Hello,

We sell kits for small machine frames, enclosures and workshop fixtures. Our customers bolt them together at home or in small workshops, and they want to move a bracket or motor plate later without drilling new holes. We need a short length of T-slot framing profile, with a slot in each of its four sides, and expect to sell about 200,000 a year.

It has to fit the frames already in use. That means 20 x 20 mm outside, 100 mm long within 0.5 mm, with each slot centred on its side. Our sliding nuts (M3 to M5) need a mouth of 6.2 mm, a width of 11 mm behind it and at least 4 mm of depth there. They taper at 45 degrees towards the slot floor. Customers also join bars end to side with an M6 screw in the middle of the end, and can cut that thread themselves.

One nut may be pulled straight out with 500 N. Our shortest nut bears on only 6 mm of slot length. With one end held rigidly and 100 N pushing sideways on the other, the bar should bend no more than 0.1 mm. Parcels and moving gantries both suffer from weight, so please stay under 55 g.

The bars live indoors, get handled a lot and are wiped with a neutral cleaner. The long sides should stay clean and silver and must not mark hands. The ends are hidden in joints or capped, so their look doesn't matter, but they mustn't cut anyone.

This is a cheap product, bought by the dozen. How it is made, and by whom, is up to you.

Regards

## Design

**What the bar has to survive**

The outside, the slot mouth and the width behind it are fixed by frames and nuts that already exist. I am free to choose what lies between them: how thick the metal over the nut is, how the corners are tied together, how deep the slot goes, and what it is all made of.

There are two load cases. A nut pulled out with 500 N puts 250 N on each side of the mouth, over 6 mm of length. A sideways push of 100 N on a 100 mm cantilever gives 10 N m at the root, and there the limit is on bending, not strength.

**One section, or something built up**

A strip of steel could be folded round the four slots. It would have to cover about 55 mm of outer face and four slot outlines of about 21 mm each, so 140 mm of strip. At 55 g and 100 mm long, steel allows 70 mm² of section, which makes the strip 0.5 mm thick. Even with two skins over the nut, a 250 N pull on a 1.5 mm lever gives 375 / (2 x 6 x 0.5² / 6) = 750 MPa. Folded steel is out.

Milling the slots from solid square bar turns about 52% of the metal into chips, in several passes per piece. That makes no sense for a cheap part at 200,000 a year. Every feature the brief asks for runs the full length, so an extruded section gives all of them at once and leaves only the cut to length.

Extruded rigid PVC would be light and needs no finish, but at about 3 GPa the section below would bend some 1.6 mm under the 100 N push. Steel in the same section would weigh 134 g. Aluminium meets both limits, and 6063 extrudes well into hollow shapes, can be aged and takes a clean anodic film. I choose the T66 temper, with a yield of about 200 MPa, because plain T6, at about 170 MPa, would give way under a nut at the sawn end. The closer control of cooling and ageing may cost a little more.

**Metal over the nut**

The lips overhang the slot by (11 - 6.2) / 2 = 2.4 mm. Their inner tips are rounded at 0.5 mm, and a 0.4 mm radius joins them to the slot wall. In the worst case the nut bears at the edge of the tip radius, 1.5 mm from where the root radius begins. The moment is 250 x 1.5 = 375 N mm.

A 1.5 mm lip would see 375 / (6 x 1.5² / 6) = 167 MPa, which is over 80% of yield. At 1.8 mm it falls to 116 MPa, so I take 1.8 mm. The price is that drop-in nuts and clips shaped for a thinner lip may not fit.

A 0.8 mm chamfer at 45 degrees runs along each side of the mouth. It guides a screw in and takes the edge off the lip. It still leaves a flat land more than 4 mm wide on either side for a bracket.

**Tying the corners to the middle**

With a slot in every side, the only way from a corner to the core is along the diagonal. The web there also gives the slot its 45 degree flank, which matches the nuts.

The web is loaded harder than the lip. Its outer end stands about 2.3 mm sideways from the worst nut contact, so it must carry 250 x 2.3 = 575 N mm. If the load spreads at 45 degrees on its way there, about 12.5 mm of web shares it. At 1.5 mm thick the bending stress is 575 / (12.5 x 1.5² / 6) = 123 MPa, and tension adds about 9 MPa. A 1.2 mm web, the thinnest wall I would ask of the extruder, comes to about 204 MPa with its tension and yields. A 2 mm web would be stronger, but it moves each flank 0.25 mm into the nut's space. I settle on 1.5 mm.

The corners stay solid. Each is a block 4.5 mm square, and the four together give about 70% of the bending stiffness. Hollowing them behind 1.2 mm walls would leave holes of 2.1 mm, and the die's mandrels should not form anything under 3 mm.

**The core between bore and slot floor**

An M6 x 1 thread wants a 5 mm hole, so a plain 5 mm bore runs right through and can be tapped at either end. The core round it is squeezed from both sides. With a 1.8 mm lip and 4 mm for the nut, it can be at most 8.4 mm across. With 1.2 mm of wall round the bore, it must be at least 7.4 mm. I make it 7.8 mm, which gives 4.3 mm behind the lips and 1.4 mm between bore and slot floor. A 5.5 mm bore, as some thread-forming screws want, would leave only 1.15 mm.

**What the die and the saw ask for**

The bore makes the section hollow, so it needs a porthole die. Each slot is formed by a tongue of die steel held only through the mouth. The slot area is about 52 mm², and 52 / 6.2² = 1.35, well under the 3 at which tongues start to break. No inside corner is sharper than 0.4 mm. The floor blends into the webs at 1.5 mm, and the outer corners are 1.5 mm. The four-fold symmetry helps the bar cool without bowing.

The order of finish and cut matters for cost. Anodising cut pieces means racking 200,000 of them. A 6 m bar gives 58 pieces with a 3 mm kerf (58 x 103 = 5,974 mm), so anodising whole bars means racking about 3,450. I therefore buy the bars extruded, aged and clear anodised to 12 microns, and saw them last. The ends come out bare, which the brief allows. Loose burrs are brushed off at the saw, because they would cut fingers and jam nuts. Tumbling would scuff the film.

There is nothing to assemble. The user taps the bores that take end screws, drills a hole for the key across each bar that holds an end screw's head, slides the nuts in while the slots are still open, joins the bars loosely, squares the frame and tightens it. Loosening a nut later lets its bracket slide along the slot, with no new hole.

**Checking against the brief**

- **Outside size, slots and nuts:** met. The section is 20 x 20 mm with centred slots, 6.2 mm at the mouth, 11 mm behind it and 4.3 mm deep there.
- **Length:** 100 mm. The saw should hold 0.3 mm against the 0.5 mm allowed; to be confirmed on first pieces.
- **M6 end screw:** met for a tapped thread. Tapping leaves 3.9 - 3 = 0.9 mm of wall at the middle of each slot floor, so the tightening torque is to be tested.
- **Mass:** met. 170.5 mm² x 100 mm x 0.0027 g/mm³ = 46 g, against a limit of 55 g.
- **Bending:** met. The second moment of area is that of the solid square less the slots, bore and corner radii: 13,330 - 5,985 - 30 - 180, or about 7,130 mm⁴. The end moves 100 x 100³ / (3 x 69,000 x 7,130) = 0.07 mm of the 0.1 mm allowed, at a stress of 14 MPa.
- **500 N on one nut:** met on paper away from the ends, not shown at them, and to be tested. Away from them, the lip sees 116 MPa and the web about 132 MPa. With the nut flush with a sawn end, the load spreads only one way, and the same worst-edge sum gives about 180 MPa in the web. That is just over the yield of T6, but the yield of T66 is 200 / 180 = 1.1 times that stress. A web extruded 0.1 mm thin, which is within normal tolerance, uses that up: 190 in bending + 14 in tension = 204 MPa. Before release the web must therefore grow, to about 1.7 mm if the nuts still clear flanks 0.1 mm further in. Until that is done and a pull test passed, heavily loaded nuts should sit a nut's length in from the end.
- **Clean silver sides:** met by the anodic film, which also keeps grey metal off hands, as long as the cleaner is neutral. Alkali attacks it.
- **Safe ends:** depends on the brushing; to be checked at the saw.
- **Cost:** not costed in full. One die and one saw cut keep it low, but the extruder's charge for anodising and the brushing are still open.

Two other weak spots remain. The open slots make the bar much softer in twist than a closed square tube, so a frame needs brackets or panels where loads sit off the bar's axis. Hard tightening on a short nut also brings the lips close to crushing. An M5 screw at 3 N m pulls about 3 / (0.2 x 0.005) = 3,000 N. The shortest nut bears on 2 x 6 x 1.5 = 18 mm², which makes 167 MPa against a yield of 200 MPa, so longer nuts should be used at that torque.

design.py (build123d, millimetres) builds the pieces and their assembly, and ends with product, the parts list, where each made piece names the folder of its shop programs. Its other words: bodies: what moves as one, the first standing still; order: each copy with the way it comes from, and how far; carries: the load of its use; yearly: how many are made in a year; spec: the ratings, loads, sizes and flows of such a product.

FILE: design.py
"""T-slot aluminium profile, 20 x 20 with 6 mm slots, cut to length."""
import math

from build123d import *


SIDE = 20
LENGTH = 100  # sawn from anodised bar, so the ends are bare
CORNER_R = 1.5
CORE = 7.8  # across the slot floors
WEB = 1.5  # the diagonals from the core to the corner blocks
WEB_ANGLE = 45
BORE = 5  # core hole for an ISO metric M6 thread; it opens at the far end too

# European slot 6 of the 20 series, for M3 to M5 slot 6 nuts
SLOTS = 4
MOUTH = 6.2
UNDERCUT = 11
LIP = 1.8
LEAD_IN = 0.8  # 45 degree chamfer along each side of the mouth
LIP_R = 0.5
WALL_R = 0.4
FLOOR_R = 1.5

FACE = SIDE / 2
FLOOR = CORE / 2
UNDER_LIP = FACE - LIP
WEB_OFFSET = WEB / 2 / math.sin(math.radians(WEB_ANGLE))

# Corners of one side of the top slot, from floor to mouth: across, up, radius
SLOT_SIDE = [
    (FLOOR - WEB_OFFSET, FLOOR, FLOOR_R),
    (UNDERCUT / 2, UNDERCUT / 2 + WEB_OFFSET, WALL_R),
    (UNDERCUT / 2, UNDER_LIP, WALL_R),
    (MOUTH / 2, UNDER_LIP, LIP_R),
    (MOUTH / 2, FACE - LEAD_IN, LIP_R),
    (MOUTH / 2 + LEAD_IN, FACE, LIP_R),
]


def like_corners(sketch, x, z):
    """The corner at (x, z) and its twins round the section, all equally far from the bore."""
    return [v for v in sketch.vertices() if math.isclose(math.hypot(v.X, v.Y), math.hypot(x, z))]


def make_profile():
    with BuildSketch() as slot:
        Polygon((0, FLOOR), *[(x, z) for x, z, _ in SLOT_SIDE], (0, FACE), align=None)
        mirror(about=Plane.YZ)
    with BuildPart() as profile:
        with BuildSketch(Plane.XZ) as section:
            RectangleRounded(SIDE, SIDE, CORNER_R)
            with PolarLocations(0, SLOTS):
                add(slot.sketch, mode=Mode.SUBTRACT)
            for x, z, radius in SLOT_SIDE:
                fillet(like_corners(section, x, z), radius)
            Circle(BORE / 2, mode=Mode.SUBTRACT)
        extrude(amount=LENGTH / 2, both=True)
    return profile.part


if __name__ == "__main__":
    assembly = Compound(children=[
        Location((0, 0, FACE)) * make_profile(),  # Profile-1
    ])

product = {
    "name": "T-slot aluminium profile 20 x 20",
    "yearly": 200000,
    "pieces": {
        "Profile": {"folder": "profile", "material": "aluminium 6063-T66", "finish": "anodised aluminium"},
    },
    "bodies": {"frame": ["Profile-1"]},
    "order": [{"put": ["Profile-1"]}],
    "carries": [{"on": ["Profile-1"], "newtons": 500}],
    "spec": {
        "size": [SIDE, LENGTH, SIDE],
        "grams": 46,
        # The slots have the mouth and undercut of B6 and take its sliding nuts; hammer nuts and clips must suit a 1.8 lip
        "mates": [
            ["Profile-1", "slot B6", [x * FACE, 0, FACE + z * FACE], [x, 0, z]]
            for x, z in [(0, 1), (1, 0), (0, -1), (-1, 0)]
        ],
    },
}
